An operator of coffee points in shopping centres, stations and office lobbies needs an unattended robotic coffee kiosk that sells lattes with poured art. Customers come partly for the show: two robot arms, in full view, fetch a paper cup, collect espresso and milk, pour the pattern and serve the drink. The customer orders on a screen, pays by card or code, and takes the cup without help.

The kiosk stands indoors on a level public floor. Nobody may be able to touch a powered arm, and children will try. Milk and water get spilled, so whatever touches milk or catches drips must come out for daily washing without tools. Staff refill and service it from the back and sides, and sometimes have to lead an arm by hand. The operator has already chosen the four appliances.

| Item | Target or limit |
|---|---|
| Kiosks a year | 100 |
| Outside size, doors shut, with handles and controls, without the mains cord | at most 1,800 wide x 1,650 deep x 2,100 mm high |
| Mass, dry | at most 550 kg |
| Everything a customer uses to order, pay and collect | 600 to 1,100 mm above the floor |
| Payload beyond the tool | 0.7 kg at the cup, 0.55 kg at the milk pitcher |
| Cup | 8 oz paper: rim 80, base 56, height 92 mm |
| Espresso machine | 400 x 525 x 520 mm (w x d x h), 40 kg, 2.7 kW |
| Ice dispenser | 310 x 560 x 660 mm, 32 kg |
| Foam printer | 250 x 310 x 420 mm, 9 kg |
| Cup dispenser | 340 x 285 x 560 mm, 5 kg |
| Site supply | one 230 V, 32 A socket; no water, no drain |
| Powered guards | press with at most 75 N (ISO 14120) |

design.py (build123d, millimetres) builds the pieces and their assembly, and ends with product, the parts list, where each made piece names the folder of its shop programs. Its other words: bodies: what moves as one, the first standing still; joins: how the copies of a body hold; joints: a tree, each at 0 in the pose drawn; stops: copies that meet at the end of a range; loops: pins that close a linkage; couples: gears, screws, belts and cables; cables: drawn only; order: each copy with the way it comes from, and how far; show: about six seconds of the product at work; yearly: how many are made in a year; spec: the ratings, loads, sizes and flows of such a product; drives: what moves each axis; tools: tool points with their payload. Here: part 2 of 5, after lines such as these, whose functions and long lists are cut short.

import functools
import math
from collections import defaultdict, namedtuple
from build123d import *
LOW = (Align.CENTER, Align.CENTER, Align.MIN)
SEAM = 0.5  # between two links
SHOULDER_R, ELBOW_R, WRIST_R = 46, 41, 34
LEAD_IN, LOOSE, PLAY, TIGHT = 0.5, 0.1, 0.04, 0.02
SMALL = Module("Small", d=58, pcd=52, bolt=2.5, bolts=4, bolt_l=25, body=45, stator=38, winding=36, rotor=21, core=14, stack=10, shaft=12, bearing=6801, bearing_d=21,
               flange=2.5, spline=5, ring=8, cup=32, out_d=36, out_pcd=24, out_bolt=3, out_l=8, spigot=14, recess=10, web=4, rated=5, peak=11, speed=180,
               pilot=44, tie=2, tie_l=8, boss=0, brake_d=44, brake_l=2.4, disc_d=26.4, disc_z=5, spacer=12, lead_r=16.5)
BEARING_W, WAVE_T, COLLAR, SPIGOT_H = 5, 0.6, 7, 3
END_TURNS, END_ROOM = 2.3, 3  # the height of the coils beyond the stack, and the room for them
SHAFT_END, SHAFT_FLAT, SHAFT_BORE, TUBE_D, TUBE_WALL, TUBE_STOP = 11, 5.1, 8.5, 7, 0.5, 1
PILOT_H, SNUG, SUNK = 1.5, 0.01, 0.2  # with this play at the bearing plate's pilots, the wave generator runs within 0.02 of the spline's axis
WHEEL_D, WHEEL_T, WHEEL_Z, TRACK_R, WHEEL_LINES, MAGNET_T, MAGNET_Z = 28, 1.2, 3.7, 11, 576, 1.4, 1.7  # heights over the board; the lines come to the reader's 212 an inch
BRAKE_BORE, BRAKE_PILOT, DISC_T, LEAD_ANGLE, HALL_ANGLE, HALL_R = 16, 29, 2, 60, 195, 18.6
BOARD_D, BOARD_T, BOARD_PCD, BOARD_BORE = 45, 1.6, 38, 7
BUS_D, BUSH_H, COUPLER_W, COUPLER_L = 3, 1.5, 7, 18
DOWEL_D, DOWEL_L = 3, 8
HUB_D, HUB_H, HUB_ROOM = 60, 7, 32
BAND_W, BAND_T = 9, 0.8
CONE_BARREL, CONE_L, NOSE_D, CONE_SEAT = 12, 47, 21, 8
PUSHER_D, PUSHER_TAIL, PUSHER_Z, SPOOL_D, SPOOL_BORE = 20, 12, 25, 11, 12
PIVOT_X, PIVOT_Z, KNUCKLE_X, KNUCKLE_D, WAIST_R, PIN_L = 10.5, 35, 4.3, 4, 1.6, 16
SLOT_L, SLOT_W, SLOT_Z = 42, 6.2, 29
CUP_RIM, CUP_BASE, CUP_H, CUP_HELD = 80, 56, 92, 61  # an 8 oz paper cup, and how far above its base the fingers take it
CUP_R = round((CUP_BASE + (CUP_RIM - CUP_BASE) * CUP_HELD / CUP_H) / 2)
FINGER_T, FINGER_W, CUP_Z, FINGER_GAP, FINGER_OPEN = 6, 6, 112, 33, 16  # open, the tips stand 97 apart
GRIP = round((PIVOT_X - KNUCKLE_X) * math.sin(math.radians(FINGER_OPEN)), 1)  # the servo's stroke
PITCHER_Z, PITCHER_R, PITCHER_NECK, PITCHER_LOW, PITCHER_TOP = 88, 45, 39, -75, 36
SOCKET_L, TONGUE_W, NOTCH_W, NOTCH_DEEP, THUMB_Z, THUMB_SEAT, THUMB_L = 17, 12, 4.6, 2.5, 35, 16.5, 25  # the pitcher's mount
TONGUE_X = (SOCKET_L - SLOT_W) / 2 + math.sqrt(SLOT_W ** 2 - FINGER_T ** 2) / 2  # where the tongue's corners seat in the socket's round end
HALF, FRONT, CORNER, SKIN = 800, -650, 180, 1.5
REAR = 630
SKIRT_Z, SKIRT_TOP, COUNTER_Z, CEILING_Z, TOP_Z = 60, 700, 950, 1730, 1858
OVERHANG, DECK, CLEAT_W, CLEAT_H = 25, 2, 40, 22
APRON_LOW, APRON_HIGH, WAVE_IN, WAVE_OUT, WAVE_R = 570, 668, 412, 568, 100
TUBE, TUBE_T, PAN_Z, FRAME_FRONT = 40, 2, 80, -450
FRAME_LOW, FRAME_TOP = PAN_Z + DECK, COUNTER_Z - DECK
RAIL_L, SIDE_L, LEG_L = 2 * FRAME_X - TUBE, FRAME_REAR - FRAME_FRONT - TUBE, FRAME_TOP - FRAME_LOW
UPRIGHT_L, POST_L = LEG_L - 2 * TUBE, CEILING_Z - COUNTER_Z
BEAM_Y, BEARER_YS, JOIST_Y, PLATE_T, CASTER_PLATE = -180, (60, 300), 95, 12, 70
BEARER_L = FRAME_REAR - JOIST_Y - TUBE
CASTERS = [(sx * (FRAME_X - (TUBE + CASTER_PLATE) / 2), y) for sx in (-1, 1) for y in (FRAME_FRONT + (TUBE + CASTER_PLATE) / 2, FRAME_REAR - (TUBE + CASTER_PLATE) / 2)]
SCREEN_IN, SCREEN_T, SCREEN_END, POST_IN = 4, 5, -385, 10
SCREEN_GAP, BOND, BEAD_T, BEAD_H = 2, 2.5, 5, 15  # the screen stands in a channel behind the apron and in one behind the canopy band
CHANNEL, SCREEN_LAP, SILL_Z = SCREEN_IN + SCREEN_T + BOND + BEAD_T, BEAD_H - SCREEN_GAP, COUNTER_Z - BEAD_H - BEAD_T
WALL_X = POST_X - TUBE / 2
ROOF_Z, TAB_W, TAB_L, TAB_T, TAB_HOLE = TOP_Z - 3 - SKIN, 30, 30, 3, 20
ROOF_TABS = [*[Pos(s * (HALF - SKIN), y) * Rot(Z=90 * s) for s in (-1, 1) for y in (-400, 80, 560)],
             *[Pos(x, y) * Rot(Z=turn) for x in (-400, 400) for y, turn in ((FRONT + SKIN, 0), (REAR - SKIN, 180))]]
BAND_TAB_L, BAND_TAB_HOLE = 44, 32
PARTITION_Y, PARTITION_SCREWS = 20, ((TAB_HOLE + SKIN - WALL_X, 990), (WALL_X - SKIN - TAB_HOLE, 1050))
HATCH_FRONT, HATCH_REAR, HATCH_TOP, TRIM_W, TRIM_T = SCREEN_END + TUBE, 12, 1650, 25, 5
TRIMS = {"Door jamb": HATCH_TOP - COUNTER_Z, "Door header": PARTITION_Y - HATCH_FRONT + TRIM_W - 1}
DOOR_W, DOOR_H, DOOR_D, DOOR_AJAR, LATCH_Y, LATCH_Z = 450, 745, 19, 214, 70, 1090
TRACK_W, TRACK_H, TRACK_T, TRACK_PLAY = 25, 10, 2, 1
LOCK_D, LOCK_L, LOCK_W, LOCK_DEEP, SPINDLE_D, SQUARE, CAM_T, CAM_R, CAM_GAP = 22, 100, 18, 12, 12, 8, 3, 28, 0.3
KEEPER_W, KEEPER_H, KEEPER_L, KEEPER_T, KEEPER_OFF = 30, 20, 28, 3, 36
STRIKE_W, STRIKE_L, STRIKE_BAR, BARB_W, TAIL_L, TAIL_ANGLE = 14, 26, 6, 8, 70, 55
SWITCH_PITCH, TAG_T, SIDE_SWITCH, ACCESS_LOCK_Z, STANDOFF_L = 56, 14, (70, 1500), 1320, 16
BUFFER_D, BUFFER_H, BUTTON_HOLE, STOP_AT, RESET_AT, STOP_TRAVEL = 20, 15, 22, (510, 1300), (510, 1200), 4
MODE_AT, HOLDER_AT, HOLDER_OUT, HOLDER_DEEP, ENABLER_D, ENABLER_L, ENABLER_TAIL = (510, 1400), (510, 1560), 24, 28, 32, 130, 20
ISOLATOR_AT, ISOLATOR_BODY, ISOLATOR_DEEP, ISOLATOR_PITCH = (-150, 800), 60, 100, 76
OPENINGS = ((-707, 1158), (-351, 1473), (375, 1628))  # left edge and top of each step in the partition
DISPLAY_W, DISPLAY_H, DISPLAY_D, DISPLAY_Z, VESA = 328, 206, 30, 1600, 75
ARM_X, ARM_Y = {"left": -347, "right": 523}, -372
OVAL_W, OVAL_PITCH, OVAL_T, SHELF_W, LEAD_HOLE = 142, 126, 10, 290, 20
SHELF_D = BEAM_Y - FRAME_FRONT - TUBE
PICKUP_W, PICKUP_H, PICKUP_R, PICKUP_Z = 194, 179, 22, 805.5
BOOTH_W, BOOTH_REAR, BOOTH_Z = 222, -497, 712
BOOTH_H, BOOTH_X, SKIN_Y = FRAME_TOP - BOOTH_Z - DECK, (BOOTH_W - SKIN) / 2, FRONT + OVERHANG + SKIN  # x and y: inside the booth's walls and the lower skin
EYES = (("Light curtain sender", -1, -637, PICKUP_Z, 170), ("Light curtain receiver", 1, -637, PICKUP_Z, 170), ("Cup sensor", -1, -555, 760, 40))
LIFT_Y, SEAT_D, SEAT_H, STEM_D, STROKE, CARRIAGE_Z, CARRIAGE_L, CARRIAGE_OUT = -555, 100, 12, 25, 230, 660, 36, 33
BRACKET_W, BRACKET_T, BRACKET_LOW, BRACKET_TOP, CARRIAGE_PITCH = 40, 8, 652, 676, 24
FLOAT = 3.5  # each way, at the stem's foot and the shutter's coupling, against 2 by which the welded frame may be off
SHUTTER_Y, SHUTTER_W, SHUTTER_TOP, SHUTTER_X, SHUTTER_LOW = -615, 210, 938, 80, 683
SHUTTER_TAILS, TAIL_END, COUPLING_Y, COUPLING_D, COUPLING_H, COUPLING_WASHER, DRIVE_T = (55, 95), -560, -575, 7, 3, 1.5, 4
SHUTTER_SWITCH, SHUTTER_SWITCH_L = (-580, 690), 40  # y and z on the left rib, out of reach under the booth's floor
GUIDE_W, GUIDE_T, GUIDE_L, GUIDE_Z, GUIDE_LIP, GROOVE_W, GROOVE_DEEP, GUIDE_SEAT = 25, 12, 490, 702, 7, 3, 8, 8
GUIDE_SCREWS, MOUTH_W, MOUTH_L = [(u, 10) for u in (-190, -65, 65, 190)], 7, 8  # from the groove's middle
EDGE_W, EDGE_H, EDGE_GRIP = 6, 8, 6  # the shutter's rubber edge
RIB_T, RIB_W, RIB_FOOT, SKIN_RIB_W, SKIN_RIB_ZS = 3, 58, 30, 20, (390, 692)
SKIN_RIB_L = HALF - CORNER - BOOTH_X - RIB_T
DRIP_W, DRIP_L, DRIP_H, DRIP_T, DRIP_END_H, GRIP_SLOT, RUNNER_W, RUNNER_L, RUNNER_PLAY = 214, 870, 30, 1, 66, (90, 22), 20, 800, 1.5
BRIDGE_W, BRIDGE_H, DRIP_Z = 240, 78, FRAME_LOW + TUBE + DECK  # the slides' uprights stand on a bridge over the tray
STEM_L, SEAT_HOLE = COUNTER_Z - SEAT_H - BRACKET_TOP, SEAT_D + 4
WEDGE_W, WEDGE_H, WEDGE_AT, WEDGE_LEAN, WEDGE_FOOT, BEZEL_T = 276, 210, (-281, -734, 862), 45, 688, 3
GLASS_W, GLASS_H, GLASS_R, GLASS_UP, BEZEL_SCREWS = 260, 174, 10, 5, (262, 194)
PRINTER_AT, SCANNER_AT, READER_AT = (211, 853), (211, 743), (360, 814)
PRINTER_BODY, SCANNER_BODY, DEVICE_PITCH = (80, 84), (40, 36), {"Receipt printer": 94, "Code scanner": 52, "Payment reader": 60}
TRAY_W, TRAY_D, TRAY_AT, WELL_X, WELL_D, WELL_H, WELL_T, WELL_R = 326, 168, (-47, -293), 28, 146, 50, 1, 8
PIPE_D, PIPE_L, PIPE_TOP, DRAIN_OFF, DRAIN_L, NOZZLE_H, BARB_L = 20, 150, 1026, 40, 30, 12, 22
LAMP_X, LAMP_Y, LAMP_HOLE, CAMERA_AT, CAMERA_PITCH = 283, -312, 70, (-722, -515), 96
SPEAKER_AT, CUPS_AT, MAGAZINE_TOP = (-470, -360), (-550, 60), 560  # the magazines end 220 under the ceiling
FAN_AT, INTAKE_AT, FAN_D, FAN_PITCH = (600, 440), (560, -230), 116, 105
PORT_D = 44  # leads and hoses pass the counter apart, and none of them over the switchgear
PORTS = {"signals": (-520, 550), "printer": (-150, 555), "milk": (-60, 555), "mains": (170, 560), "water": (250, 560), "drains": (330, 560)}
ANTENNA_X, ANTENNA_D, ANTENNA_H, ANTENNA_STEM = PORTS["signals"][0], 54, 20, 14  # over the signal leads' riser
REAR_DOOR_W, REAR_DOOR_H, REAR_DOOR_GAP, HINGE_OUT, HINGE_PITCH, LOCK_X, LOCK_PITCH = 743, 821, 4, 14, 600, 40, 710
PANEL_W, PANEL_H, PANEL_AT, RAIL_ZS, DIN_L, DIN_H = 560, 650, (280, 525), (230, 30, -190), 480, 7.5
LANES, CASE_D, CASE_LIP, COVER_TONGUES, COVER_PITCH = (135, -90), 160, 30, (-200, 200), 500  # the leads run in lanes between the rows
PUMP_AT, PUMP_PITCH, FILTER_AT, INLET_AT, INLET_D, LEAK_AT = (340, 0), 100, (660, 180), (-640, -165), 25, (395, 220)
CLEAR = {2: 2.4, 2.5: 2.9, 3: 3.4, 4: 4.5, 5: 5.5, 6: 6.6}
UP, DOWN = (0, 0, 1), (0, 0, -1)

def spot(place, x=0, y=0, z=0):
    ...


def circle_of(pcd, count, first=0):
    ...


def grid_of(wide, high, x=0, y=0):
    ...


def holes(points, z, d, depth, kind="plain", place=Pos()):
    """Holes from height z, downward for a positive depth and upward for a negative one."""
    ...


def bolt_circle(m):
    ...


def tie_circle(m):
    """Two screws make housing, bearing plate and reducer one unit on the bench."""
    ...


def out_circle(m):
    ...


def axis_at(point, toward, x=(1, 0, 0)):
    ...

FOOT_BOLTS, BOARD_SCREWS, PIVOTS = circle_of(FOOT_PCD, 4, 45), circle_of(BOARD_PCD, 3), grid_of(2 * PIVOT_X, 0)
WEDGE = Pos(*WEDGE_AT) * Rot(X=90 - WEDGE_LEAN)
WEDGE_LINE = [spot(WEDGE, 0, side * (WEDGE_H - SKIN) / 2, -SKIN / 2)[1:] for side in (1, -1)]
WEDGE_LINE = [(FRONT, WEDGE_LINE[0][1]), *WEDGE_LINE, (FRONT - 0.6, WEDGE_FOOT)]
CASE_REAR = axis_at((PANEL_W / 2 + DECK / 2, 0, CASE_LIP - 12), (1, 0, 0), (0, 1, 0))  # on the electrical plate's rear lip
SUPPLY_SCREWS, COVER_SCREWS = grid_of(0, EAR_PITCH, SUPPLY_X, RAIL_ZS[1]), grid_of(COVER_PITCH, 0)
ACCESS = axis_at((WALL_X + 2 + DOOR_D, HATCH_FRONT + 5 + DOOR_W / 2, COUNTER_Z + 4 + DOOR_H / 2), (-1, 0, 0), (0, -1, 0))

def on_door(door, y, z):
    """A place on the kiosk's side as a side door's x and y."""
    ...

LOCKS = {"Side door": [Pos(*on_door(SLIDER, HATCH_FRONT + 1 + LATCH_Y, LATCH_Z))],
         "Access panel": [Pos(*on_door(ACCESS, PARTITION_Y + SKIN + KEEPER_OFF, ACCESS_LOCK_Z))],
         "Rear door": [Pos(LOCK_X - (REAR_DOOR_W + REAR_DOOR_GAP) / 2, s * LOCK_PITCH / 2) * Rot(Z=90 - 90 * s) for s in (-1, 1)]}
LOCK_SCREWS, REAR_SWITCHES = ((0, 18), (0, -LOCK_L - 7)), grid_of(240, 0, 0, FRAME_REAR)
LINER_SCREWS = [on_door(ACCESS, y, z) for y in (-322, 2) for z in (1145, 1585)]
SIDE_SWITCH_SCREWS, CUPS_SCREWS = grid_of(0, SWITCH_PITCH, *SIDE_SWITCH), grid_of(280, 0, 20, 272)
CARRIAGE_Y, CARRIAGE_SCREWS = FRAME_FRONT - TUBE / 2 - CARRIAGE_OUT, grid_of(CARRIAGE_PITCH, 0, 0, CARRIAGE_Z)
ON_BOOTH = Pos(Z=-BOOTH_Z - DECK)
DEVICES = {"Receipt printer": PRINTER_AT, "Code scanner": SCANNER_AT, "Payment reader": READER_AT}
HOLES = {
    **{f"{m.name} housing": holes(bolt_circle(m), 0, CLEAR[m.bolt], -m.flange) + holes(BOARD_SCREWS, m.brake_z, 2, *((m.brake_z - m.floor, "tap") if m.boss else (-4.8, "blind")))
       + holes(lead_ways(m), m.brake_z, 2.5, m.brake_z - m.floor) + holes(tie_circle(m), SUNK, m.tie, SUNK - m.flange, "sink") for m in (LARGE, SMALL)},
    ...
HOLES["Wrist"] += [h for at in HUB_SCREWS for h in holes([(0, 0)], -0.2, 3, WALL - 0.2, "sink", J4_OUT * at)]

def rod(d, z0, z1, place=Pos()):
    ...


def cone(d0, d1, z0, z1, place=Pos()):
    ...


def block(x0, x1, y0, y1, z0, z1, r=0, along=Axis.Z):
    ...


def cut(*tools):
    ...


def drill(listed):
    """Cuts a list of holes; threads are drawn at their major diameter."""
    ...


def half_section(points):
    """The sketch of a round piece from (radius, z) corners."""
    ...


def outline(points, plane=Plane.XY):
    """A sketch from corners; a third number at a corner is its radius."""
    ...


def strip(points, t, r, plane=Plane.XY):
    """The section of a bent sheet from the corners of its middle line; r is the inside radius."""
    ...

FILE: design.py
def make_finger():
    """A bell crank: the spool pushes its knuckle, and its hook closes on the cup."""
    stem, tip = CUP_Z - CUP_R - 1, math.radians(FINGER_GAP)
    a, b, lever = KNUCKLE_D / 2 + WAIST_R, 4 + WAIST_R, PIVOT_X - KNUCKLE_X
    along = (a * a - b * b + lever * lever) / (2 * lever)
    waist = grid_of(0, 2 * math.sqrt(a * a - along * along), KNUCKLE_X + along, PIVOT_Z)  # lets the knuckle roll in its groove
    with BuildPart() as part:
        with BuildSketch(Plane.XY.offset(-FINGER_T / 2)) as plan:
            with Locations((0, CUP_Z)):
                Circle(CUP_R + FINGER_W)
            Polygon((4, PIVOT_Z), (60, PIVOT_Z), (60, CUP_Z + 60 / math.tan(tip)), (4, CUP_Z + 4 / math.tan(tip)), align=None, mode=Mode.INTERSECT)
            Polygon((PIVOT_X - 4, PIVOT_Z), (PIVOT_X + 4, PIVOT_Z), (4 + FINGER_W + 1, stem), (4, stem), (4, stem - 12), align=None)
            with Locations((0, CUP_Z)):
                Circle(CUP_R, mode=Mode.SUBTRACT)
            with Locations((PIVOT_X, PIVOT_Z)):
                Circle(4)
            with Locations((KNUCKLE_X, PIVOT_Z)):
                Circle(KNUCKLE_D / 2)
            Polygon((KNUCKLE_X, PIVOT_Z), waist[0], (PIVOT_X, PIVOT_Z), waist[1], align=None)
            pierce(waist, 2 * WAIST_R)
            fillet(plan.vertices().sort_by(Axis.Y)[-2:], 2)
        extrude(amount=FINGER_T)
        drill(HOLES["Finger"])
    return part.part


def make_pitcher_bracket():
    """Its tongue plugs into the cone, where a thumb screw in its notch holds it: the pitcher comes off by hand for washing."""
    back, top = TONGUE_X - TONGUE_W, CONE_L + SEAM
    notch = [(back, THUMB_Z + NOTCH_W / 2), (back + NOTCH_DEEP, THUMB_Z + NOTCH_W / 2), (back + NOTCH_DEEP, THUMB_Z - NOTCH_W / 2), (back, THUMB_Z - NOTCH_W / 2)]
    with BuildPart() as part:
        with BuildSketch(Plane.XY.offset(-FINGER_T / 2)):
            add(outline([(back, SLOT_Z, 1.5), (TONGUE_X, SLOT_Z, 1.5), (TONGUE_X, top), (15, top, 1.5), (15, PITCHER_Z), (-15, PITCHER_Z), (-15, top, 1.5), (back, top), *notch]))
            with Locations((0, PITCHER_Z)):
                Circle(PITCHER_NECK + 0.1, mode=Mode.SUBTRACT)
        extrude(amount=FINGER_T)
    return part.part


def make_oval_plate():
    with BuildPart() as part:
        with BuildSketch(), Locations((-OVAL_PITCH / 2, 0)):
            SlotCenterToCenter(OVAL_PITCH, OVAL_W)
        extrude(amount=OVAL_T)
        drill(HOLES["Oval plate"])
    return part.part


# ---------------------------------------------------------------- bought parts of an arm
def make_round(points, listed=()):
    with BuildPart() as part:
        revolve(half_section(points), Axis.Z)
        drill(listed)
    return part.part


def make_ring(outer, inner, z0, z1, listed=()):
    return make_round([(inner / 2, z0), (outer / 2, z0), (outer / 2, z1), (inner / 2, z1)], listed)


def race(m, gap):
    """The raceway of the crossed roller bearing."""
    r, z = m.out_d / 2 + 1 + gap, m.ring_z + m.ring / 2 - 1
    return [(r, z - 2), (r + 2, z), (r, z + 2)]


def spline_holes(m):
    return holes(tie_circle(m), m.mount, m.tie, -m.spline, "flat")


def make_circular_spline(m):
    """Its pilot bore is H6, and true to its teeth."""
    rim, deep = (m.d - PLAY) / 2, m.mount + PILOT_H + SUNK
    return make_round([(m.cup / 2, deep), (m.pilot / 2, deep), (m.pilot / 2, m.mount, 0.3), (rim, m.mount), (rim, m.ring_z), (m.cup / 2, m.ring_z)],
                      holes(bolt_circle(m), m.ring_z, CLEAR[m.bolt], m.spline) + spline_holes(m))


def make_roller_outer(m):
    r = m.out_d / 2 + 1.05
    return make_round([(r, m.ring_z), *race(m, 0.05), (r, m.face - 2), (r + 2, m.face - 2), (r + 2, m.face), ((m.d - PLAY) / 2, m.face, 0.3), ((m.d - PLAY) / 2, m.ring_z)],
                      holes(bolt_circle(m), m.face, CLEAR[m.bolt], m.ring))


def diaphragm(m):
    return m.out_z - m.out_l + m.web - 2


def make_output_ring(m):
    r, top = m.out_d / 2, m.out_z + SPIGOT_H
    return make_round([(m.cup / 2 + 0.5, m.ring_z + 0.5), (r + 1, m.ring_z + 0.5), *race(m, 0), (r + 1, m.face - 2.2), (r, m.face - 2.2), (r, m.out_z, 0.3), ((m.spigot - PLAY) / 2, m.out_z),
                       ((m.spigot - PLAY) / 2, top, LEAD_IN), (TUBE_D / 2 - TUBE_WALL, top), (TUBE_D / 2 - TUBE_WALL, top - TUBE_STOP), ((TUBE_D + PLAY) / 2, top - TUBE_STOP),
                       ((TUBE_D + PLAY) / 2, diaphragm(m), LEAD_IN), (m.cup / 2 + 0.5, diaphragm(m))],
                      output_holes(m) + holes([(m.out_pcd / 2, 0)], m.out_z, DOWEL_D + TIGHT, DOWEL_L / 2, "flat"))


def output_holes(m):
    return holes(out_circle(m), m.out_z, m.out_bolt, m.out_z - diaphragm(m) - 0.5, "flat")


def make_flexspline(m):
    r, z = m.cup / 2 - 0.05, diaphragm(m)
    return make_round([(r - 0.6, m.mount + 0.3), (r, m.mount + 0.3), (r, z), (6, z), (6, z - 1), (r - 0.6, z - 1)])


def make_keyed(points):
    """A hub whose bore has a flat, from the first corner of its half section to the last."""
    with BuildPart() as part:
        revolve(half_section(points), Axis.Z)
        add(block(SHAFT_FLAT + PLAY / 2, SHAFT_END / 2 + 0.3, -2.4, 2.4, *sorted((points[0][1], points[-1][1]))))
    return part.part


def make_wave_generator(m):
    r, z = m.cup / 2 - 0.7, m.mount + 0.5
    return make_keyed([(SHAFT_END / 2, z), (r, z), (r, m.ring_z), (r - 5, m.ring_z), (r - 5, z + 2), (8, z + 2), (8, m.ring_z), (SHAFT_END / 2, m.ring_z)])


def make_stator(m):
    """Twelve wound teeth inside a laminated ring, with the coils' end turns."""
    with BuildPart() as part:
        with BuildSketch(Plane.XY.offset(m.stator_z)):
            Circle(m.stator / 2)
            with PolarLocations(m.rotor / 2, 12):
                Rectangle(m.stator - m.rotor - 5, 1, mode=Mode.SUBTRACT)
            Circle(m.rotor / 2 + 0.5, mode=Mode.SUBTRACT)
        extrude(amount=m.stack)
        with BuildSketch(*[Plane.XY.offset(z) for z in (m.stator_z - END_TURNS, m.stator_z + m.stack)]):
            Circle(m.stator / 2 - 2.2)
            Circle(m.rotor / 2 + 1.5, mode=Mode.SUBTRACT)
        extrude(amount=END_TURNS)
    return part.part


def make_brake(m):
    """The large brake is a full round, centred on the housing's boss, that carries the board's spacers; the small one stands between them on a flange.
    The motor's leads pass in two grooves."""
    bore, rim, room, back, far = BRAKE_BORE / 2, m.brake_d / 2, m.disc_d / 2 + 0.3, m.boss - m.brake_l, -m.disc_z - DISC_T - 0.4
    if m.boss:
        outside = [(BRAKE_PILOT / 2, 0), (BRAKE_PILOT / 2, m.boss, 0.3), (rim, m.boss), (rim, back), (bore, back)]
    else:
        outside = [(rim, 0), (rim, back), (15, back), (15, -9), (bore, -9)]
    case = make_round([(bore, 0), *outside, (bore, far), (room, far), (room, -m.disc_z), (bore, -m.disc_z)])
    grooves = [Rot(Z=angle) * block(m.lead_r - 1.4, rim + 2, -half, half, back, m.boss, 1.2) for angle, half in ((LEAD_ANGLE, 2.5), (HALL_ANGLE, 1.5))]
    return make_unit([case], grooves, holes(BOARD_SCREWS, m.boss, CLEAR[2], m.brake_l))


def make_brake_disc(m):
    r, near, far, end = m.disc_d / 2, -m.disc_z - 0.2, -m.disc_z - 0.2 - DISC_T, m.tail + WHEEL_T - m.back
    return make_keyed([(SHAFT_END / 2, 2), (6.5, 2), (6.5, -3), (7.5, -3), (7.5, near), (r, near), (r, far), (7.5, far), (7.5, end), (SHAFT_END / 2, end)])


def make_motor_encoder():
    """An optical code wheel, so that the output's ring under it is the only magnet near the board."""
    return make_ring(WHEEL_D, SHAFT_END, WHEEL_Z, WHEEL_Z + WHEEL_T)


def make_lead_bush():
    """Lines the board's bore; the lead is fixed in it with silicone, so that a joint's twist stays in the tube."""
    r, top = BOARD_BORE / 2, BOARD_T + BUSH_H
    return make_round([(r - 1, 0), (r - 0.05, 0, 0.3), (r - 0.05, BOARD_T), (r + 1, BOARD_T), (r + 1, top), (r - 1, top, 0.7)])


def make_wrist_band():
    """Stretched over the wrist, it covers the hub's screws."""
    z = SMALL.out_z + HUB_H / 2
    return make_ring(2 * (WRIST_R + BAND_T), 2 * WRIST_R - LOOSE, z - BAND_W / 2, z + BAND_W / 2)


def make_coupler():
    """Plug and socket, mated, with their latch."""
    w, half = COUPLER_W / 2, COUPLER_L / 2
    return make_unit([block(-w, w, -w, w, -half, half, 1), block(w - 1, w + 1.5, -1.5, 1.5, -4, 4)], [rod(BUS_D, -half, half)])


def make_pusher():
    """A micro linear servo in a round case, with the lead's socket in its tail."""
    out = PUSHER_Z - 5 + GRIP
    case = make_round([(0, -PUSHER_TAIL), (PUSHER_D / 2, -PUSHER_TAIL), (PUSHER_D / 2, PUSHER_Z), (3.05, PUSHER_Z), (3.05, out), (5, out), (5, PUSHER_Z - 7.2), (0, PUSHER_Z - 7.2)])
    return make_unit([case], [block(-COUPLER_W / 2, COUPLER_W / 2, -COUPLER_W / 2, COUPLER_W / 2, -PUSHER_TAIL, 4 - PUSHER_TAIL, 1)])


ROD_THREAD = holes([(0, 0)], PIVOT_Z - 5, 2, 5, "flat")


def make_pusher_rod():
    return make_round([(0, PUSHER_Z - 7), (4.9, PUSHER_Z - 7), (4.9, PUSHER_Z - 5), (3, PUSHER_Z - 5), (3, PIVOT_Z - 5), (0, PIVOT_Z - 5)], ROD_THREAD)


def make_pitcher():
    """A 600 ml milk pitcher with its spout toward +x."""
    with BuildPart() as part:
        for wall, mode in ((0, Mode.ADD), (0.7, Mode.SUBTRACT)):
            body = revolve(outline([(0, PITCHER_LOW + wall), (PITCHER_R + 1 - wall, PITCHER_LOW + wall, 7 - wall), (PITCHER_NECK - wall, -5, 60), (PITCHER_NECK - wall, PITCHER_TOP - 10, 12),
                                    (PITCHER_NECK + 2 - wall, PITCHER_TOP), (0, PITCHER_TOP)], Plane.XZ), Axis.Z, mode=Mode.PRIVATE)
            spout = Solid.make_loft([Wire.make_circle(r - wall, Plane((x, 0, z))) for r, x, z in ((8, 27, -25), (13, 39, PITCHER_TOP))])
            add(body + spout, mode=mode)
    return part.part


def make_screw(standard, d, length):
    """ISO 4762 cap, ISO 7380 button, ISO 10642 countersunk or ISO 4026 set screw."""
    head = {"ISO4762": {2: 3.8, 2.5: 4.5, 3: 5.5, 4: 7, 5: 8.5, 6: 10}[d], "ISO7380": 1.9 * d, "ISO10642": 2.24 * d, "ISO4026": d}[standard] / 2
    top = {"ISO4762": [(d / 2, 0), (head, 0), (head, d, d / 10), (0, d)], "ISO7380": [(d / 2, 0), (head, 0), (head, d / 12), (0.9 * head, 0.24 * d), (0.45 * head, 0.55 * d), (0, 0.55 * d)],
           "ISO10642": [(d / 2, -0.62 * d), (head, 0), (0, 0)], "ISO4026": [(head, 0), (0, 0)]}[standard]
    with BuildPart() as part:
        revolve(half_section([(0, -length), (d / 2, -length, d / 10), *top]), Axis.Z)
        with BuildSketch(Plane.XY.offset(top[-1][1])):
            RegularPolygon(d * (0.4 if standard == "ISO4762" else 0.28), 6, major_radius=False)
        extrude(amount=-0.45 * d, mode=Mode.SUBTRACT)
    return part.part


def make_thumb_screw():
    """DIN 653, drawn without its knurl"""
    return make_round([(0, -THUMB_L), (2, -THUMB_L, 0.4), (2, 0), (8, 0, 0.4), (8, 3.5, 0.4), (0, 3.5)])


def make_dowel(d, length):
    return make_round([(0, 0), (d / 2, 0, d / 10), (d / 2, length, d / 10), (0, length)])


# ---------------------------------------------------------------- pieces of the kiosk
TUBES = {"Cross rail": RAIL_L, "Door sill": RAIL_L, "Side rail": SIDE_L, "Fridge bearer": BEARER_L, "Leg": LEG_L, "Post": POST_L, "Slide upright": UPRIGHT_L - BRIDGE_H, "Panel upright": UPRIGHT_L}


def make_tube(name):
    """A frame member"""
    with BuildPart() as part:
        with BuildSketch():
            RectangleRounded(TUBE, TUBE, 3)
            RectangleRounded(TUBE - 2 * TUBE_T, TUBE - 2 * TUBE_T, 3 - TUBE_T, mode=Mode.SUBTRACT)
        extrude(amount=TUBES[name])
        drill(HOLES[name])
    return part.part


def plan(inward):
    """The kiosk seen from above, so far inside its outline."""
    x, y, r = HALF - inward, FRONT + inward, CORNER - inward
    return outline([(-x, REAR), (-x, y, r), (x, y, r), (x, REAR)])


def wrap(inward, t, end=REAR):
    """The section of a sheet that runs round the front."""
    x, y = HALF - inward - t / 2, FRONT + inward + t / 2
    return strip([(-x, end), (-x, y), (x, y), (x, end)], t, CORNER - inward - t)


def pierce(points, d):
    with Locations(*points):
        Circle(d / 2, mode=Mode.SUBTRACT)


def grille(x, y):
    with Locations(*[(x, y + 10 * k) for k in range(-4, 5)]):
        SlotOverall(FAN_D - 30, 6, mode=Mode.SUBTRACT)


def wave(lift=0):
    """The apron's lower edge."""
    half = [(HALF - CORNER - 5, APRON_LOW + lift), (WAVE_OUT, APRON_LOW + lift, WAVE_R), (WAVE_IN, APRON_HIGH + lift, WAVE_R)]
    return [(-p[0], *p[1:]) for p in half] + half[::-1]


def make_lower_skin():
    with BuildPart() as part:
        extrude(Pos(Z=SKIRT_Z) * wrap(OVERHANG, SKIN), SKIRT_TOP - SKIRT_Z)
        add(block(-BOOTH_X - RIB_T, BOOTH_X + RIB_T, SKIN_Y - SKIN, SKIN_Y, SKIRT_TOP, BOOTH_Z))  # welded under the booth's floor
    return part.part


def make_apron():
    with BuildPart() as part:
        extrude(Pos(Z=APRON_LOW) * wrap(0, SKIN), COUNTER_Z - APRON_LOW)
        with BuildSketch(Plane.XZ.offset(-FRONT)):
            add(outline([(wave()[0][0], APRON_LOW - 20), *wave(), (wave()[-1][0], APRON_LOW - 20)]))
            with Locations((0, PICKUP_Z)):
                RectangleRounded(PICKUP_W, PICKUP_H, PICKUP_R)
            for at, body in ((PRINTER_AT, PRINTER_BODY), (SCANNER_AT, SCANNER_BODY)):
                with Locations(at):
                    RectangleRounded(body[0] + 1, body[1] + 1, 1)
            for at, d in ((READER_AT, 30), ((WEDGE_AT[0], READER_AT[1]), PORT_D)):
                with Locations(at):
                    Circle(d / 2)  # for leads
            with Locations(*[p for name, at in DEVICES.items() for p in grid_of(DEVICE_PITCH[name], 0, *at)]):
                Circle(CLEAR[3] / 2)
        extrude(amount=2 * SKIN, both=True, mode=Mode.SUBTRACT)
        with BuildSketch(Plane.YZ.offset(-HALF)):  # for the main isolator
            with Locations(ISOLATOR_AT):
                RectangleRounded(ISOLATOR_BODY + 1, ISOLATOR_BODY + 1, 1)
            with Locations(*grid_of(ISOLATOR_PITCH, ISOLATOR_PITCH, *ISOLATOR_AT)):
                Circle(CLEAR[4] / 2)
        extrude(amount=2 * SKIN, both=True, mode=Mode.SUBTRACT)
    return part.part


def make_canopy_band():
    with BuildPart() as part:
        extrude(wrap(0, SKIN), TOP_Z - CEILING_Z)
    return part.part


def make_clear_screen():
    with BuildPart() as part:
        extrude(wrap(SCREEN_IN, SCREEN_T, SCREEN_END - SCREEN_GAP), POST_L + 2 * SCREEN_LAP)
    return part.part


def make_glazing_tape():
    with BuildPart() as part:
        extrude(wrap(SCREEN_IN + SCREEN_T, BOND, SCREEN_END - SCREEN_GAP), SCREEN_LAP)
    return part.part


def make_screen_bead():
    """The inner wall of a channel, welded to the edge of the counter or the ceiling and flush with its face"""
    with BuildPart() as part:
        extrude(wrap(CHANNEL - BEAD_T, BEAD_T, SCREEN_END), BEAD_H)
    return part.part


def make_screen_sill():
    """The lower channel's floor, which ties the apron to the counter"""
    with BuildPart() as part:
        extrude(wrap(SKIN, CHANNEL - SKIN, SCREEN_END), BEAD_T)
    return part.part


def make_floor_pan():
    with BuildPart() as part:
        with BuildSketch():
            add(plan(OVERHANG + SKIN))
            pierce(CASTERS, 14)
            pierce([INLET_AT], INLET_D + 0.5)
            grille(*INTAKE_AT)
        extrude(amount=DECK)
        drill(HOLES["Floor pan"])
    return part.part


def make_counter():
    with BuildPart() as part:
        with BuildSketch():
            add(plan(SKIN))
            cut(wrap(0, CHANNEL, SCREEN_END))
            pierce([(0, LIFT_Y)], SEAT_HOLE)
            pierce([(WELL_X, TRAY_AT[1])], WELL_D + 12)
            pierce([(x + u - shift, ARM_Y + v) for x in ARM_X.values() for u, v in FOOT_BOLTS for shift in (0, OVAL_PITCH)], 8)
            pierce([(x, ARM_Y) for x in ARM_X.values()], LEAD_HOLE)
            pierce(PORTS.values(), PORT_D)
        extrude(amount=DECK)
        drill(HOLES["Counter"])
    return part.part


def make_ceiling():
    with BuildPart() as part:
        with BuildSketch():
            add(plan(SKIN + 1))
            cut(wrap(0, CHANNEL, SCREEN_END))
            pierce([*grid_of(2 * LAMP_X, 0, 0, LAMP_Y), SPEAKER_AT], LAMP_HOLE)
            pierce([CAMERA_AT], LEAD_HOLE)
            pierce([PORTS["signals"]], PORT_D)
            grille(*FAN_AT)
        extrude(amount=SKIN)
        drill(HOLES["Ceiling"])
    return part.part


ROOF_SCREWS = [spot(at, y=TAB_HOLE)[:2] for at in ROOF_TABS]


def make_roof():
    """Screwed on last, so that the canopy is coated and wired from above"""
    with BuildPart() as part:
        with BuildSketch():
            add(plan(SKIN + 1))
            grille(*FAN_AT)
            pierce(ROOF_SCREWS, CLEAR[5])
        extrude(amount=SKIN)
    return part.part


def make_plate(wide, high, t, r=0, bolts=(), bolt_d=0, listed=(), middle=(0, 0)):
    """A plain flat plate."""
    with BuildPart() as part:
        with BuildSketch():
            with Locations(middle):
                RectangleRounded(wide, high, r) if r else Rectangle(wide, high)
            if bolts:
                pierce(bolts, bolt_d)
        extrude(amount=t)
        drill(listed)
    return part.part

PLATES = {
    "Caster plate": dict(wide=CASTER_PLATE, high=CASTER_PLATE, t=PLATE_T, r=3),
    "Arm shelf": dict(wide=SHELF_W, high=SHELF_D, t=PLATE_T, r=3, bolts=[(0, 0)], bolt_d=LEAD_HOLE, middle=(-OVAL_PITCH / 2, (FRAME_FRONT + BEAM_Y) / 2 - ARM_Y)),
    "Canopy back": dict(wide=2 * (HALF - SKIN), high=ROOF_Z - CEILING_Z - SKIN, t=SKIN, bolts=[(ANTENNA_X, 0)], bolt_d=BUTTON_HOLE + 0.5),
    "Rinser tray": dict(wide=TRAY_W, high=TRAY_D, t=SKIN, r=3, bolts=[(WELL_X - TRAY_AT[0], 0)], bolt_d=WELL_D)}


def make_flat(name):
    return make_plate(**PLATES[name], listed=HOLES.get(name, ()))


def make_wall(name):
    with BuildPart() as part:
        with BuildSketch():
            add(outline([(SCREEN_END, COUNTER_Z), (HATCH_FRONT, COUNTER_Z), (HATCH_FRONT, HATCH_TOP, 5), (HATCH_REAR, HATCH_TOP, 5), (HATCH_REAR, COUNTER_Z),
                         (REAR, COUNTER_Z), (REAR, CEILING_Z), (SCREEN_END, CEILING_Z)]))
            pierce([SIDE_SWITCH], 36)  # the switch reads its tag through this
            pierce([STOP_AT, RESET_AT, MODE_AT] if name == "Door wall" else [STOP_AT], BUTTON_HOLE + 0.5)
            if name == "Side wall":
                with Locations((PARTITION_Y + SKIN, ACCESS_LOCK_Z)):
                    Rectangle(KEEPER_T + 0.4, KEEPER_W + 0.4, align=(Align.MIN, Align.CENTER), mode=Mode.SUBTRACT)
        extrude(amount=SKIN)
        drill(HOLES[name])
    return part.part


def make_partition():
    (x0, z0), (x1, z1), (x2, z2) = OPENINGS
    side, r = WALL_X - SKIN, 12
    with BuildPart() as part:
        with BuildSketch():
            add(outline([(-side, COUNTER_Z), (x0, COUNTER_Z, r), (x0, z0, r), (x1, z0, r), (x1, z1, r), (x2, z1, r), (x2, z2, r), (-x0, z2, r), (-x0, COUNTER_Z, r),
                         (side, COUNTER_Z), (side, CEILING_Z), (-side, CEILING_Z)]))
            with Locations((0, DISPLAY_Z)):
                RectangleRounded(DISPLAY_W + 2, DISPLAY_H + 2, 1, mode=Mode.SUBTRACT)
            pierce(PARTITION_SCREWS, CLEAR[5])
        extrude(amount=SKIN)
    return part.part


def make_display_bracket():
    """VESA 75"""
    x, foot, back = DISPLAY_W / 2 + 15, 1.5 * SKIN, DISPLAY_D + SKIN / 2
    with BuildPart() as part:
        extrude(strip([(-x - 20, foot), (-x, foot), (-x, back), (x, back), (x, foot), (x + 20, foot)], SKIN, SKIN), 55, both=True)
        drill(holes(grid_of(VESA, VESA), -DISPLAY_D, CLEAR[4], SKIN, place=Rot(X=90)))
    return part.part


def make_cleat():
    """Ties the apron to the lower skin, and the partition to the counter"""
    y = OVERHANG / 2 - SKIN
    with BuildPart() as part:
        extrude(strip([(-y, CLEAT_H), (-y, SKIN / 2), (y, SKIN / 2), (y, CLEAT_H)], SKIN, SKIN, Plane.YZ), CLEAT_W / 2, both=True)
    return part.part


def make_track(wide, length):
    with BuildPart() as part:
        with BuildSketch():
            Rectangle(wide, TRACK_H, align=LOW[1:])
            with Locations((0, TRACK_T)):
                Rectangle(wide - 2 * TRACK_T, TRACK_H, align=LOW[1:], mode=Mode.SUBTRACT)
        extrude(amount=length / 2, both=True)
    return part.part


def make_trim(name):
    """A flat bar that stiffens the edge of a side opening."""
    with BuildPart() as part:
        Box(TRIM_T, TRIM_W, TRIMS[name], align=LOW)
    return part.part


def tray(wide, high, deep):
    """Folds a sheet up on all four sides; its corners are notched."""
    for half, run, plane in ((wide / 2, high / 2, Plane.XZ), (high / 2, wide / 2, Plane.YZ)):
        x = half - SKIN / 2
        extrude(strip([(-x, deep), (-x, SKIN / 2), (x, SKIN / 2), (x, deep)], SKIN, SKIN, plane), run - 2 * SKIN - 1, both=True)


def make_door(name):
    """A folded tray with the cut-outs of its locks."""
    with BuildPart() as part:
        tray(*((REAR_DOOR_W, REAR_DOOR_H) if name == "Rear door" else (DOOR_W, DOOR_H)), DOOR_D)
        with BuildSketch():
            with Locations(*LOCKS[name]):
                Circle(LOCK_D / 2 + 0.25)
                with Locations((0, -LOCK_L / 2)):
                    RectangleRounded(LOCK_W + 0.5, LOCK_L + 0.5, 1)
                with Locations(*LOCK_SCREWS):
                    Circle(CLEAR[4] / 2)
            if name == "Rear door":
                with GridLocations(130, 20, 3, 6):
                    SlotOverall(110, 6)
        extrude(amount=SKIN, mode=Mode.SUBTRACT)
        if name == "Side door":  # the strike enters here
            y = LOCKS[name][0].position.Y
            cut(block(-DOOR_W / 2 - 1, 2 - DOOR_W / 2, y - 4, y + 4, STRIKE_DEEP - 1.5, DOOR_D + 1))
        drill(HOLES[name])
    return part.part


STRIKE_DEEP = LOCK_DEEP + CAM_T / 2 - STRIKE_W / 2 + 1  # from the door's outer face


def make_door_liner():
    """The right door's flat inside. Its notch lies round the keeper, so that the shut door can't be lifted off its pins."""
    (front, _), (rear, lock), high = on_door(ACCESS, HATCH_FRONT + 8, 0), on_door(ACCESS, PARTITION_Y + KEEPER_H, ACCESS_LOCK_Z), DOOR_H / 2 - 3
    with BuildPart() as part:
        with BuildSketch():
            add(outline([(rear, -high, 3), (front, -high, 3), (front, high, 3), (rear, high, 3)]))
            with Locations((rear, lock)):
                RectangleRounded(2 * KEEPER_H + 6, KEEPER_W + 6, 2, mode=Mode.SUBTRACT)
            pierce(LINER_SCREWS, CLEAR[5])
        extrude(amount=SKIN)
    return part.part


def make_door_cam():
    with BuildPart() as part:
        with BuildSketch():
            with Locations(((CAM_R - LOCK_D / 2) / 2, 0)):
                SlotOverall(CAM_R + LOCK_D / 2, LOCK_D)
            Rectangle(SQUARE + 0.2, SQUARE + 0.2, mode=Mode.SUBTRACT)
        extrude(amount=CAM_T)
    return part.part


def make_door_hook():
    """Its barb rises through the strike, inside the shut door; its tail works it from within."""
    throat, r = STRIKE_L - STRIKE_BAR - LATCH_Y - 1.5, LOCK_D / 2
    tip = throat - BARB_W
    with BuildPart() as part:
        with BuildSketch():
            Circle(r)
            add(outline([(0, 8), (-r, 8), (throat + 12, -3), (throat, -3, 0.5), (throat, 8, 2.5), (tip, 8, 2.5), (tip, -14, 6), (0, -8)]))
            with Locations(Rot(Z=180 + TAIL_ANGLE) * Pos(TAIL_L / 2)):
                SlotOverall(TAIL_L, 16)
            Rectangle(SQUARE + 0.2, SQUARE + 0.2, mode=Mode.SUBTRACT)
        extrude(amount=CAM_T)
    return part.part


def make_strike():
    """An eye on the front post"""
    with BuildPart() as part:
        with BuildSketch():
            add(outline([(0, 0), (STRIKE_W, 0), (STRIKE_W, STRIKE_L, 3), (0, STRIKE_L, 3)]))
            with Locations((LOCK_DEEP + CAM_T / 2 - STRIKE_DEEP, STRIKE_L - STRIKE_BAR - BARB_W / 2 - 2)):
                RectangleRounded(CAM_T + 3, BARB_W + 4, 0.5, mode=Mode.SUBTRACT)
        extrude(amount=KEEPER_T)
    return part.part


def make_tab():
    """An angle that is welded to a skin and takes a screw of the roof or the partition"""
    with BuildPart() as part:
        extrude(strip([(TAB_L, TAB_T / 2), (TAB_T / 2, TAB_T / 2), (TAB_T / 2, TAB_L)], TAB_T, TAB_T, Plane.YZ), TAB_W / 2, both=True)
        drill(HOLES["Tab"])
    return part.part


def make_band_tab():
    """Welded inside the canopy band, it reaches over the screen's edge to a standoff in the ceiling"""
    with BuildPart() as part:
        extrude(strip([(BAND_TAB_L, TAB_T / 2), (TAB_T / 2, TAB_T / 2), (TAB_T / 2, TAB_L)], TAB_T, TAB_T, Plane.YZ), TAB_W / 2, both=True)
        drill(holes([(0, BAND_TAB_HOLE)], TAB_T, CLEAR[5], TAB_T))
    return part.part


def make_keeper():
    """The angle that a cam turns behind. Over a lock's barrel, it also keeps a shut rear door from being lifted off its pins"""
    with BuildPart() as part:
        extrude(strip([(-KEEPER_L, KEEPER_T / 2), (KEEPER_T / 2, KEEPER_T / 2), (KEEPER_T / 2, KEEPER_H)], KEEPER_T, KEEPER_T, Plane.YZ), KEEPER_W / 2, both=True)
    return part.part


CASE_FRONT = axis_at((DECK / 2 - PANEL_W / 2, 0, 0), (-1, 0, 0), (0, 1, 0))  # inside the electrical plate's front wall; y runs toward the plate
CASE_PORTS = [(lane + 4, -34) for lane in LANES]


def make_electrical_plate():
    """Its front wall takes the leads' grommets and the cover's tongues, its rear lip the cover's screws"""
    x = PANEL_W / 2
    with BuildPart() as part:
        extrude(strip([(-x, CASE_D + 10), (-x, DECK / 2), (x, DECK / 2), (x, CASE_LIP)], DECK, DECK, Plane.XZ), PANEL_H / 2, both=True)
        cut(*[block(-x - DECK, DECK - x, y - 16, y + 16, CASE_D - SKIN - 0.5, CASE_D + 0.5) for y in COVER_TONGUES])
        drill(HOLES["Electrical plate"] + holes(grid_of(PANEL_W - TUBE, PANEL_H - 40), DECK, CLEAR[5], DECK) + holes(CASE_PORTS, 0, PORT_D, -DECK, place=CASE_FRONT))
    return part.part


COVER = Pos(Z=CASE_D) * Rot(X=180)  # on the electrical plate


def make_electrical_cover():
    """Shuts the switchgear off from hands and water. It is open toward the plate's front wall, and vented only downward and toward the door"""
    x, y, front = PANEL_W / 2 + DECK / 2 + SKIN, PANEL_H / 2 + 0.5 + SKIN, SKIN - PANEL_W / 2
    with BuildPart() as part:
        tray(2 * x, 2 * y, CASE_D)
        cut(block(-x - 1, front, -y, y, -1, CASE_D + 1))
        add([block(front - 10, front, v - 15, v + 15, 0, SKIN) for v in COVER_TONGUES])
        cut(*[block(u - 50, u + 50, y - 3, y + 1, z, z + 4, 1.5, Axis.Y) for u in (-180, -60, 60, 180) for z in range(30, 130, 16)],
            *[block(x - 3, x + 1, v - 50, v + 50, z, z + 4, 1.5, Axis.X) for v in (-160, -40) for z in range(20, 120, 16)])
        drill(holes(COVER_SCREWS, SKIN, CLEAR[5], SKIN, place=COVER.inverse() * CASE_REAR))
    return part.part


def eye_place(side, y, z):
    """On the inside of the booth's wall, its z toward the middle."""
    return axis_at((side * BOOTH_X, y, z), (-side, 0, 0), UP)


def make_booth():
    x = BOOTH_W / 2
    with BuildPart() as part:
        extrude(strip([(-x, FRONT + SKIN), (-x, BOOTH_REAR), (x, BOOTH_REAR), (x, FRONT + SKIN)], SKIN, SKIN), BOOTH_H)
        cut(ON_BOOTH * block(-BOOTH_W, BOOTH_W, FRONT, FRONT + CHANNEL + 0.5, SILL_Z - 0.5, COUNTER_Z))
        drill(HOLES["Booth"])
        for _, side, y, z, length in EYES:
            at = ON_BOOTH * eye_place(side, y, z)
            drill(holes(grid_of(length - 12, 0), 0, CLEAR[3], SKIN, place=at) + holes([(0, 0)], 0, 8.5, SKIN, place=at))
    return part.part


def make_booth_floor():
    with BuildPart() as part:
        with BuildSketch():
            add(outline([(x, y) for x, y in ((-BOOTH_W / 2 - 6, FRONT + SKIN), (BOOTH_W / 2 + 6, FRONT + SKIN), (BOOTH_W / 2 + 6, BOOTH_REAR + 4), (-BOOTH_W / 2 - 6, BOOTH_REAR + 4))]))
            pierce([(0, LIFT_Y)], SEAT_HOLE)
            with Locations((0, SHUTTER_Y)):
                Rectangle(SHUTTER_W, EDGE_W + 3, mode=Mode.SUBTRACT)
            with Locations(*grid_of(2 * BOOTH_X - GUIDE_T, 0, 0, SHUTTER_Y - GUIDE_LIP + GUIDE_W / 2)):
                RectangleRounded(GUIDE_T + 1, GUIDE_W + 2, 0.5, mode=Mode.SUBTRACT)
        extrude(amount=DECK)
    return part.part


def make_front_rib():
    """One at either side of the shutter backs the lower skin, and carries the guide below the booth. Its foot reaches back to the frame"""
    with BuildPart() as part:
        with BuildSketch():
            with Locations((SKIN_Y, FRAME_LOW)):
                Rectangle(RIB_W, BOOTH_Z - FRAME_LOW, align=Align.MIN)
                Rectangle(FRAME_FRONT - TUBE / 2 - SKIN_Y, RIB_FOOT, align=Align.MIN)
            pierce(grid_of(0, SHUTTER_SWITCH_L - 12, *SHUTTER_SWITCH), CLEAR[3])
            pierce([SHUTTER_SWITCH], 8.5)
        extrude(amount=RIB_T)
        drill(HOLES["Front rib"])
    return part.part


def make_skin_rib():
    """A flat bar on edge behind the lower skin"""
    with BuildPart() as part:
        Box(RIB_T, SKIN_RIB_W, SKIN_RIB_L, align=LOW)
    return part.part


def make_shutter_guide():
    """Holds the blade's whole edge over the whole stroke. Its groove flares at both ends, so that one piece serves either side"""
    half = [(GUIDE_L / 2 - MOUTH_L, GROOVE_W / 2), (GUIDE_L / 2, MOUTH_W / 2), (GUIDE_L / 2, -MOUTH_W / 2), (GUIDE_L / 2 - MOUTH_L, -GROOVE_W / 2)]
    with BuildPart() as part:
        with Locations((0, GUIDE_W / 2 - GUIDE_LIP)):
            Box(GUIDE_L, GUIDE_W, GUIDE_T, align=LOW)
        extrude(outline(half + [(-x, -y) for x, y in half], Plane.XY.offset(GUIDE_T)), -GROOVE_DEEP, mode=Mode.SUBTRACT)
        drill(HOLES["Shutter guide"])
    return part.part


def make_shutter():
    """A blade with two tails folded back at its foot: the right one hangs on the drive's coupling, the left one carries the switch's tag."""
    x, z, low, (inner, outer) = SHUTTER_W / 2, SHUTTER_LOW + DECK / 2, SHUTTER_LOW + 3 * DECK, SHUTTER_TAILS
    with BuildPart() as part:
        extrude(strip([(SHUTTER_Y, SHUTTER_TOP), (SHUTTER_Y, z), (TAIL_END, z)], DECK, DECK, Plane.YZ), x, both=True)
        cut(*[block(*span, FRONT, 0, 0, low) for span in ((-x, -outer), (-inner, inner), (outer, x))])
        fillet([edge for edge in part.edges().filter_by(Axis.Y) if abs(edge.center().X) > outer + 1], 4)
        drill(holes([(SHUTTER_X, COUPLING_Y)], SHUTTER_LOW, COUPLING_D + 2 * FLOAT, -DECK))
    return part.part


def make_shutter_arm():
    leg, low = CARRIAGE_Y - DRIVE_T / 2, SHUTTER_LOW + COUPLING_H
    with BuildPart() as part:
        extrude(strip([(COUPLING_Y - 12, low + DRIVE_T / 2), (leg, low + DRIVE_T / 2), (leg, CARRIAGE_Z - 12)], DRIVE_T, DRIVE_T, Plane.YZ), BRACKET_W / 2, both=True)
        drill(HOLES["Shutter arm"] + holes(CARRIAGE_SCREWS, -CARRIAGE_Y, CLEAR[4], -DRIVE_T, place=Rot(X=90)))
    return part.part


def make_drip_tray():
    """A drawer under the booth and both slides. It pulls straight out by the rear doors, between refrigerator and barrels, and is washed daily"""
    x = (DRIP_W - DRIP_T) / 2
    with BuildPart() as part:
        extrude(strip([(-x, DRIP_H), (-x, DRIP_T / 2), (x, DRIP_T / 2), (x, DRIP_H)], DRIP_T, 2 * DRIP_T, Plane.XZ), DRIP_L / 2, both=True)
    return part.part


def make_tray_end():
    """With a slot for the hand"""
    x = DRIP_W / 2
    with BuildPart() as part:
        with BuildSketch():
            add(outline([(-x, 0, 3 * DRIP_T), (x, 0, 3 * DRIP_T), (x, DRIP_END_H, DRIP_H), (-x, DRIP_END_H, DRIP_H)]))
            with Locations((0, DRIP_H + GRIP_SLOT[1] / 2)):
                SlotOverall(*GRIP_SLOT, mode=Mode.SUBTRACT)
        extrude(amount=DECK)
    return part.part


def make_tray_runner():
    with BuildPart() as part:
        extrude(outline([(0, 0), (RUNNER_W, 0), (RUNNER_W, DECK), (DECK, DECK), (DECK, RUNNER_W), (0, RUNNER_W)]), RUNNER_L / 2, both=True)
    return part.part


def make_tray_bridge():
    x, z = (BRIDGE_W - RIB_T) / 2, BRIDGE_H - RIB_T / 2
    with BuildPart() as part:
        extrude(strip([(-x, 0), (-x, z), (x, z), (x, 0)], RIB_T, RIB_T, Plane.XZ), TUBE / 2, both=True)
    return part.part


def make_lift_bracket():
    """The stem is tightened in its wide hole with a shim round the seat in the counter"""
    nose, heel, under = LIFT_Y - 17, CARRIAGE_Y - BRACKET_T, BRACKET_TOP - BRACKET_T
    with BuildPart() as part:
        extrude(outline([(nose, BRACKET_TOP), (CARRIAGE_Y, BRACKET_TOP), (CARRIAGE_Y, BRACKET_LOW), (heel, BRACKET_LOW), (heel, under), (nose, under)], Plane.YZ), BRACKET_W / 2, both=True)
        drill(HOLES["Lift bracket"])
    return part.part


def make_lift_stem():
    """Both ends are faced square"""
    with BuildPart() as part:
        Cylinder(STEM_D / 2, STEM_L, align=LOW)
        drill(HOLES["Lift stem"])
    return part.part


def make_screen_wedge():
    with BuildPart() as part:
        extrude(strip(WEDGE_LINE, SKIN, SKIN, Plane.YZ.offset(WEDGE_AT[0])), WEDGE_W / 2 - SKIN, both=True)
        cut(WEDGE * Pos(Y=GLASS_UP) * block(8 - GLASS_W / 2, GLASS_W / 2 - 8, 8 - GLASS_H / 2, GLASS_H / 2 - 8, -SKIN - 1, 1, 3))
        drill(HOLES["Screen wedge"])
    return part.part


def make_wedge_cheek():
    with BuildPart() as part:
        extrude(outline([WEDGE_LINE[0], *[(*p, 1.5 * SKIN) for p in WEDGE_LINE[1:3]], (FRONT, WEDGE_FOOT)]), SKIN)
    return part.part


def make_bezel():
    with BuildPart() as part:
        with BuildSketch():
            RectangleRounded(WEDGE_W, WEDGE_H, 3)
            with Locations((0, GLASS_UP)):
                RectangleRounded(GLASS_W + 0.6, GLASS_H + 0.6, GLASS_R + 0.3, mode=Mode.SUBTRACT)
            pierce(grid_of(*BEZEL_SCREWS), CLEAR[3])
        extrude(amount=BEZEL_T)
    return part.part


def make_rinser_well():
    r, bore = WELL_D / 2 + WELL_T / 2, PIPE_D / 2 + 0.1
    with BuildPart() as part:
        revolve(strip([(bore, WELL_T / 2), (r, WELL_T / 2), (r, WELL_H)], WELL_T, WELL_R, Plane.XZ), Axis.Z)
        drill(HOLES["Rinser well"])
    return part.part


def make_pipe(length):
    return make_ring(PIPE_D, PIPE_D - 4, 0, length)


# ---------------------------------------------------------------- bought units of the kiosk
def make_unit(adds, cuts=(), listed=()):
    """The outside of a bought unit."""
    with BuildPart() as part:
        for solid in adds:
            add(solid)
        if cuts:
            cut(*cuts)
        drill(listed)
    return part.part


FACING = Rot(X=90)  # x across, y up, z toward the customer


def make_espresso_machine():
    return make_unit([block(-200, 200, 130, 520, 35, 400, 8), block(-190, 190, 20, 520, 350, 470, 10, Axis.Y), block(-180, 180, 180, 420, 460, 518, 15),
                      *[block(x - 9, x + 9, 0, 500, 20, 105) for x in (-191, 191)], *[block(x - 16, x + 16, y - 20, y + 20, 0, 34, 5) for x, y in grid_of(368, 460, 0, 250)],
                      *[rod(16, -1, 2, Pos(x, 20, 447) * FACING) for x in (-155, 155)]],
                     [block(-32, 32, 19, 21, 385, 440, 4, Axis.Y)])


def make_espresso_front():
    """Drip tray, splash panels, group head, spouts and wands."""
    spouts = [rod(10, 0, 34, Pos(0, 60, 288) * Rot(Y=tilt)) for tilt in (135, -135)]
    wands = [rod(d, z, 320, Pos(x, 50)) for x in (-126, 126) for d, z in ((12, 240), (24, 300))] + [rod(15, 246, 256, Pos(x, 50)) for x in (-126, 126)]
    return make_unit([block(-181, 181, -5, 130, 35, 105, 3), *[block(x - 44, x + 44, 126, 130, 105, 318) for x in (-136, 136)], block(-188, 188, 12, 129, 316, 349.5, 8),
                      rod(96, 298, 320, Pos(0, 65)), cone(40, 84, 282, 298, Pos(0, 65)), *spouts, *wands], [block(-170, 170, y, y + 5, 102, 106) for y in range(10, 115, 15)])


def make_espresso_light():
    """A light bar along the inner edge of a splash panel."""
    return make_unit([block(-3, 3, 126, 130, 105, 316, 1)])


def make_espresso_dial():
    return make_round([(0, 0), (28, 0), (28, 6), (25, 6), (25, 1), (17, 1), (17, 6), (14, 6), (14, 1), (6, 1), (6, 7), (0, 7)])


def printer_body(half, z0, z1, r, y):
    side = outline([(y, 0), (300, 0), (300, 430), (y, 430), (y, 215, 20), (y + 70, 190, 20), (y + 70, 85, 20), (y, 62, 20)], Plane.YZ.offset(-130))
    return Solid.extrude(side, (260, 0, 0)) & block(-half, half, -10, 310, z0, z1, r, Axis.Y)


def make_foam_printer_shell():
    return make_unit([printer_body(123, 14, 420, 14, 0), block(-116, 116, 6, 290, 0, 15, 8)], [block(-118, 118, -5, 305, 19, 412, 10, Axis.Y)])


def make_foam_printer():
    locks = [rod(17, -2, 9, Pos(x, 0, 275) * FACING) for x in (-82, 72)]
    return make_unit([printer_body(118, 19, 412, 10, -1), rod(70, 60, 72, Pos(0, 36)), rod(5, 70, 200, Pos(0, 62)), *locks],
                     [block(-66, 66, -2, 2, 42, 56), block(-119, 119, -2, 0, 48, 49.5), block(-42, 42, -2, 12, 404, 413, 3)])


def make_ice_dispenser():
    legs = [cone(30, 44, 0, 62, Pos(x, y)) for x, y in grid_of(250, 400, 0, 300)]
    return make_unit([block(-155, 155, 70, 540, 60, 660, 6), block(-125, 125, 10, 80, 62, 100, 8), *legs], [block(-120, 120, 60, 150, 100, 455), block(-115, 115, 20, 65, 94, 101, 5)])


def make_ice_front():
    """Keypad hood, chute and splash wall."""
    hood = Solid.extrude(outline([(70, 455), (-15, 455, 6), (10, 660, 10), (70, 660)], Plane.YZ.offset(-155)), (310, 0, 0))
    pad = Pos(0, -2.5, 557) * Rot(X=83)
    keys = [pad * block(x - 12, x + 12, y - 6, y + 6, -3, 4, 2) for x in (-35, 0, 35) for y in (-5, -33)]
    frame = pad * (block(-108, 108, -68, 62, -3, 3) - block(-105, 105, -65, 59, -1, 4))
    lamps = [rod(5, -3, 3, pad * Pos(15 * k, 27)) for k in range(-3, 4)]
    return make_unit([hood, frame, *keys, *lamps, block(-120, 120, 146, 150, 100, 455), block(-120, 120, 20, 150, 445, 455), cone(50, 80, 385, 446, Pos(0, 70))])


def make_cup_dispenser():
    """Two magazines of 50 cups over their separators, filled from above in sleeves of 20; a ledge at the back is screwed to the counter."""
    columns = [Pos(x, 90) for x in (-65, 80)]
    vents = [block(x, x + 3, -1, 3, 190, 206) for x in range(-2, 42, 8)]
    return make_unit([block(-150, 190, 0, 260, 0, 330, 10) - block(-135, 175, -1, 240, 3, 200), block(-135, 175, 250, 284, 0, 3, 5), block(-10, 50, 0, 20, 186, 201),
                      *[cone(48, 60, 152, 185, at) + rod(78, 185, 201, at) for at in columns], *[rod(96, 329, MAGAZINE_TOP, at) for at in columns],
                      rod(56, 2, 16, Pos(10, 50)), *[rod(14, 2, 201, Pos(x, 30)) for x in (-120, 160)]],
                     [*vents, *[rod(CUP_RIM + 10, 335, MAGAZINE_TOP + 1, at) for at in columns]], holes(CUPS_SCREWS, 3, CLEAR[4], 3))


def device_holes(name):
    """Brass inserts in a device's case."""
    return holes(grid_of(DEVICE_PITCH[name], 0), 0, 3, -4.2, "flat")


def make_receipt_printer():
    (w, h), lid = PRINTER_BODY, block(-48, 48, -55, 34, 4.3, 7, 2) - block(-46.5, 46.5, -52, 32.5, 4, 8, 1)
    return make_unit([block(-53, 53, -60, 60, 0, 6.5, 3), block(-w / 2, w / 2, -h / 2, h / 2, -55, 0)],
                     [lid, block(-31, 31, 38, 41, 1, 7), block(-24, 24, 45, 56, 5, 7, 4), rod(7, 3, 7, Pos(38, 48))], device_holes("Receipt printer"))


def make_code_scanner():
    w, h = SCANNER_BODY
    return make_unit([block(-31, 31, -26, 26, 0, 5, 2), block(-w / 2, w / 2, -h / 2, h / 2, -35, 0)], [block(-23.5, 23.5, -21, 21, 1, 6), block(-18, 18, -16, 16, -16, 2)], device_holes("Code scanner"))


def make_scanner_funnel():
    funnel = Solid.make_loft([Wire.make_rect(w, h, Plane.XY.offset(z)) for w, h, z in ((10, 8, -12), (41, 36, 5.1))])
    return make_unit([block(-23.5, 23.5, -21, 21, 1, 5), block(-18, 18, -16, 16, -16, 2)], [funnel, rod(5, -15, -11)])


def make_payment_reader():
    case = make_round([(0, 0), (40, 0), (44, 8), (44, 34, 2), (38, 34), (38, 33), (0, 33)])
    return make_unit([case], [block(-26, 22, -24, 12, 32.5, 34, 2)], device_holes("Payment reader"))


def make_touchscreen():
    return make_unit([block(-GLASS_W / 2, GLASS_W / 2, -GLASS_H / 2, GLASS_H / 2, 0, BEZEL_T, GLASS_R), block(-120, 120, -72, 58, -12, 0, 4)], [block(-112, 112, -66, 70, BEZEL_T - 1, 4)])


def display_holes():
    return holes(grid_of(VESA, VESA), -DISPLAY_D, 4, -8, "flat")


def make_rear_display():
    return make_unit([block(-DISPLAY_W / 2, DISPLAY_W / 2, -DISPLAY_H / 2, DISPLAY_H / 2, -DISPLAY_D, 0, 2)], listed=display_holes())


def make_ceiling_unit(recesses):
    """A round unit that two spring clips hold in the ceiling."""
    r = LAMP_HOLE / 2
    clip = Solid.extrude(outline([(r - 1.2, 14), (r - 1.2, SKIN), (r + 0.5, SKIN + 0.05), (r - 0.4, 14)], Plane.XZ.offset(-5)), (0, -10, 0)) + block(r - 1.2, r - 0.4, -5, 5, 0.5, 2)
    return make_unit([cone(80, 88, -4, 0), rod(56, 0, 34), *[Rot(Z=a) * s for a in (0, 180) for s in (clip, block(20, r - 0.4, -5, 5, 13, 14))]], recesses)


def make_downlight():
    return make_ceiling_unit([cone(62, 56, -4.1, -2)])


def make_speaker():
    return make_ceiling_unit([rod(2.5, -5, -2, Pos(*at)) for ring in (1, 2, 3) for at in circle_of(18 * ring, 8 * ring)])


CAMERA_EYE = Pos(Z=-40) * Rot(Z=-40) * Rot(X=95)


def make_camera():
    return make_unit([rod(80, -30, 0), block(-8, 8, -54, 54, -4, 0, 6), Pos(Z=-36) * Solid.make_sphere(37)], [rod(44, 29, 50, CAMERA_EYE)], holes(grid_of(0, CAMERA_PITCH), 0, CLEAR[3], 4))


def make_camera_lens():
    return make_round([(0, 29), (22, 29), (22, 32, 1), (8, 33), (0, 34)])


def make_light_strip():
    with BuildPart() as part:
        extrude(strip([p[:2] for p in wave(12)], 8, WAVE_R, Plane.XZ), 4)
    return part.part


def make_caster():
    """A levelling caster on an M12 stem, standing on its pad; its wheel and swivel are drawn rigid"""
    return make_unit([rod(12, PAN_Z - 1, PAN_Z + 14), block(-32, 32, -30, 30, 30, PAN_Z, 18), rod(46, 0, 10, Pos(8)), rod(20, 9, 31, Pos(8)), rod(48, -11, 11, Pos(-22, 0, 26) * FACING)])


def slide_holes():
    return holes([(0, 0), (0, -STROKE)], 0, 4, -12, "flat", FACING)


def carriage_holes():
    return holes(grid_of(CARRIAGE_PITCH, 0), CARRIAGE_OUT, 4, 9.5, "flat", FACING)
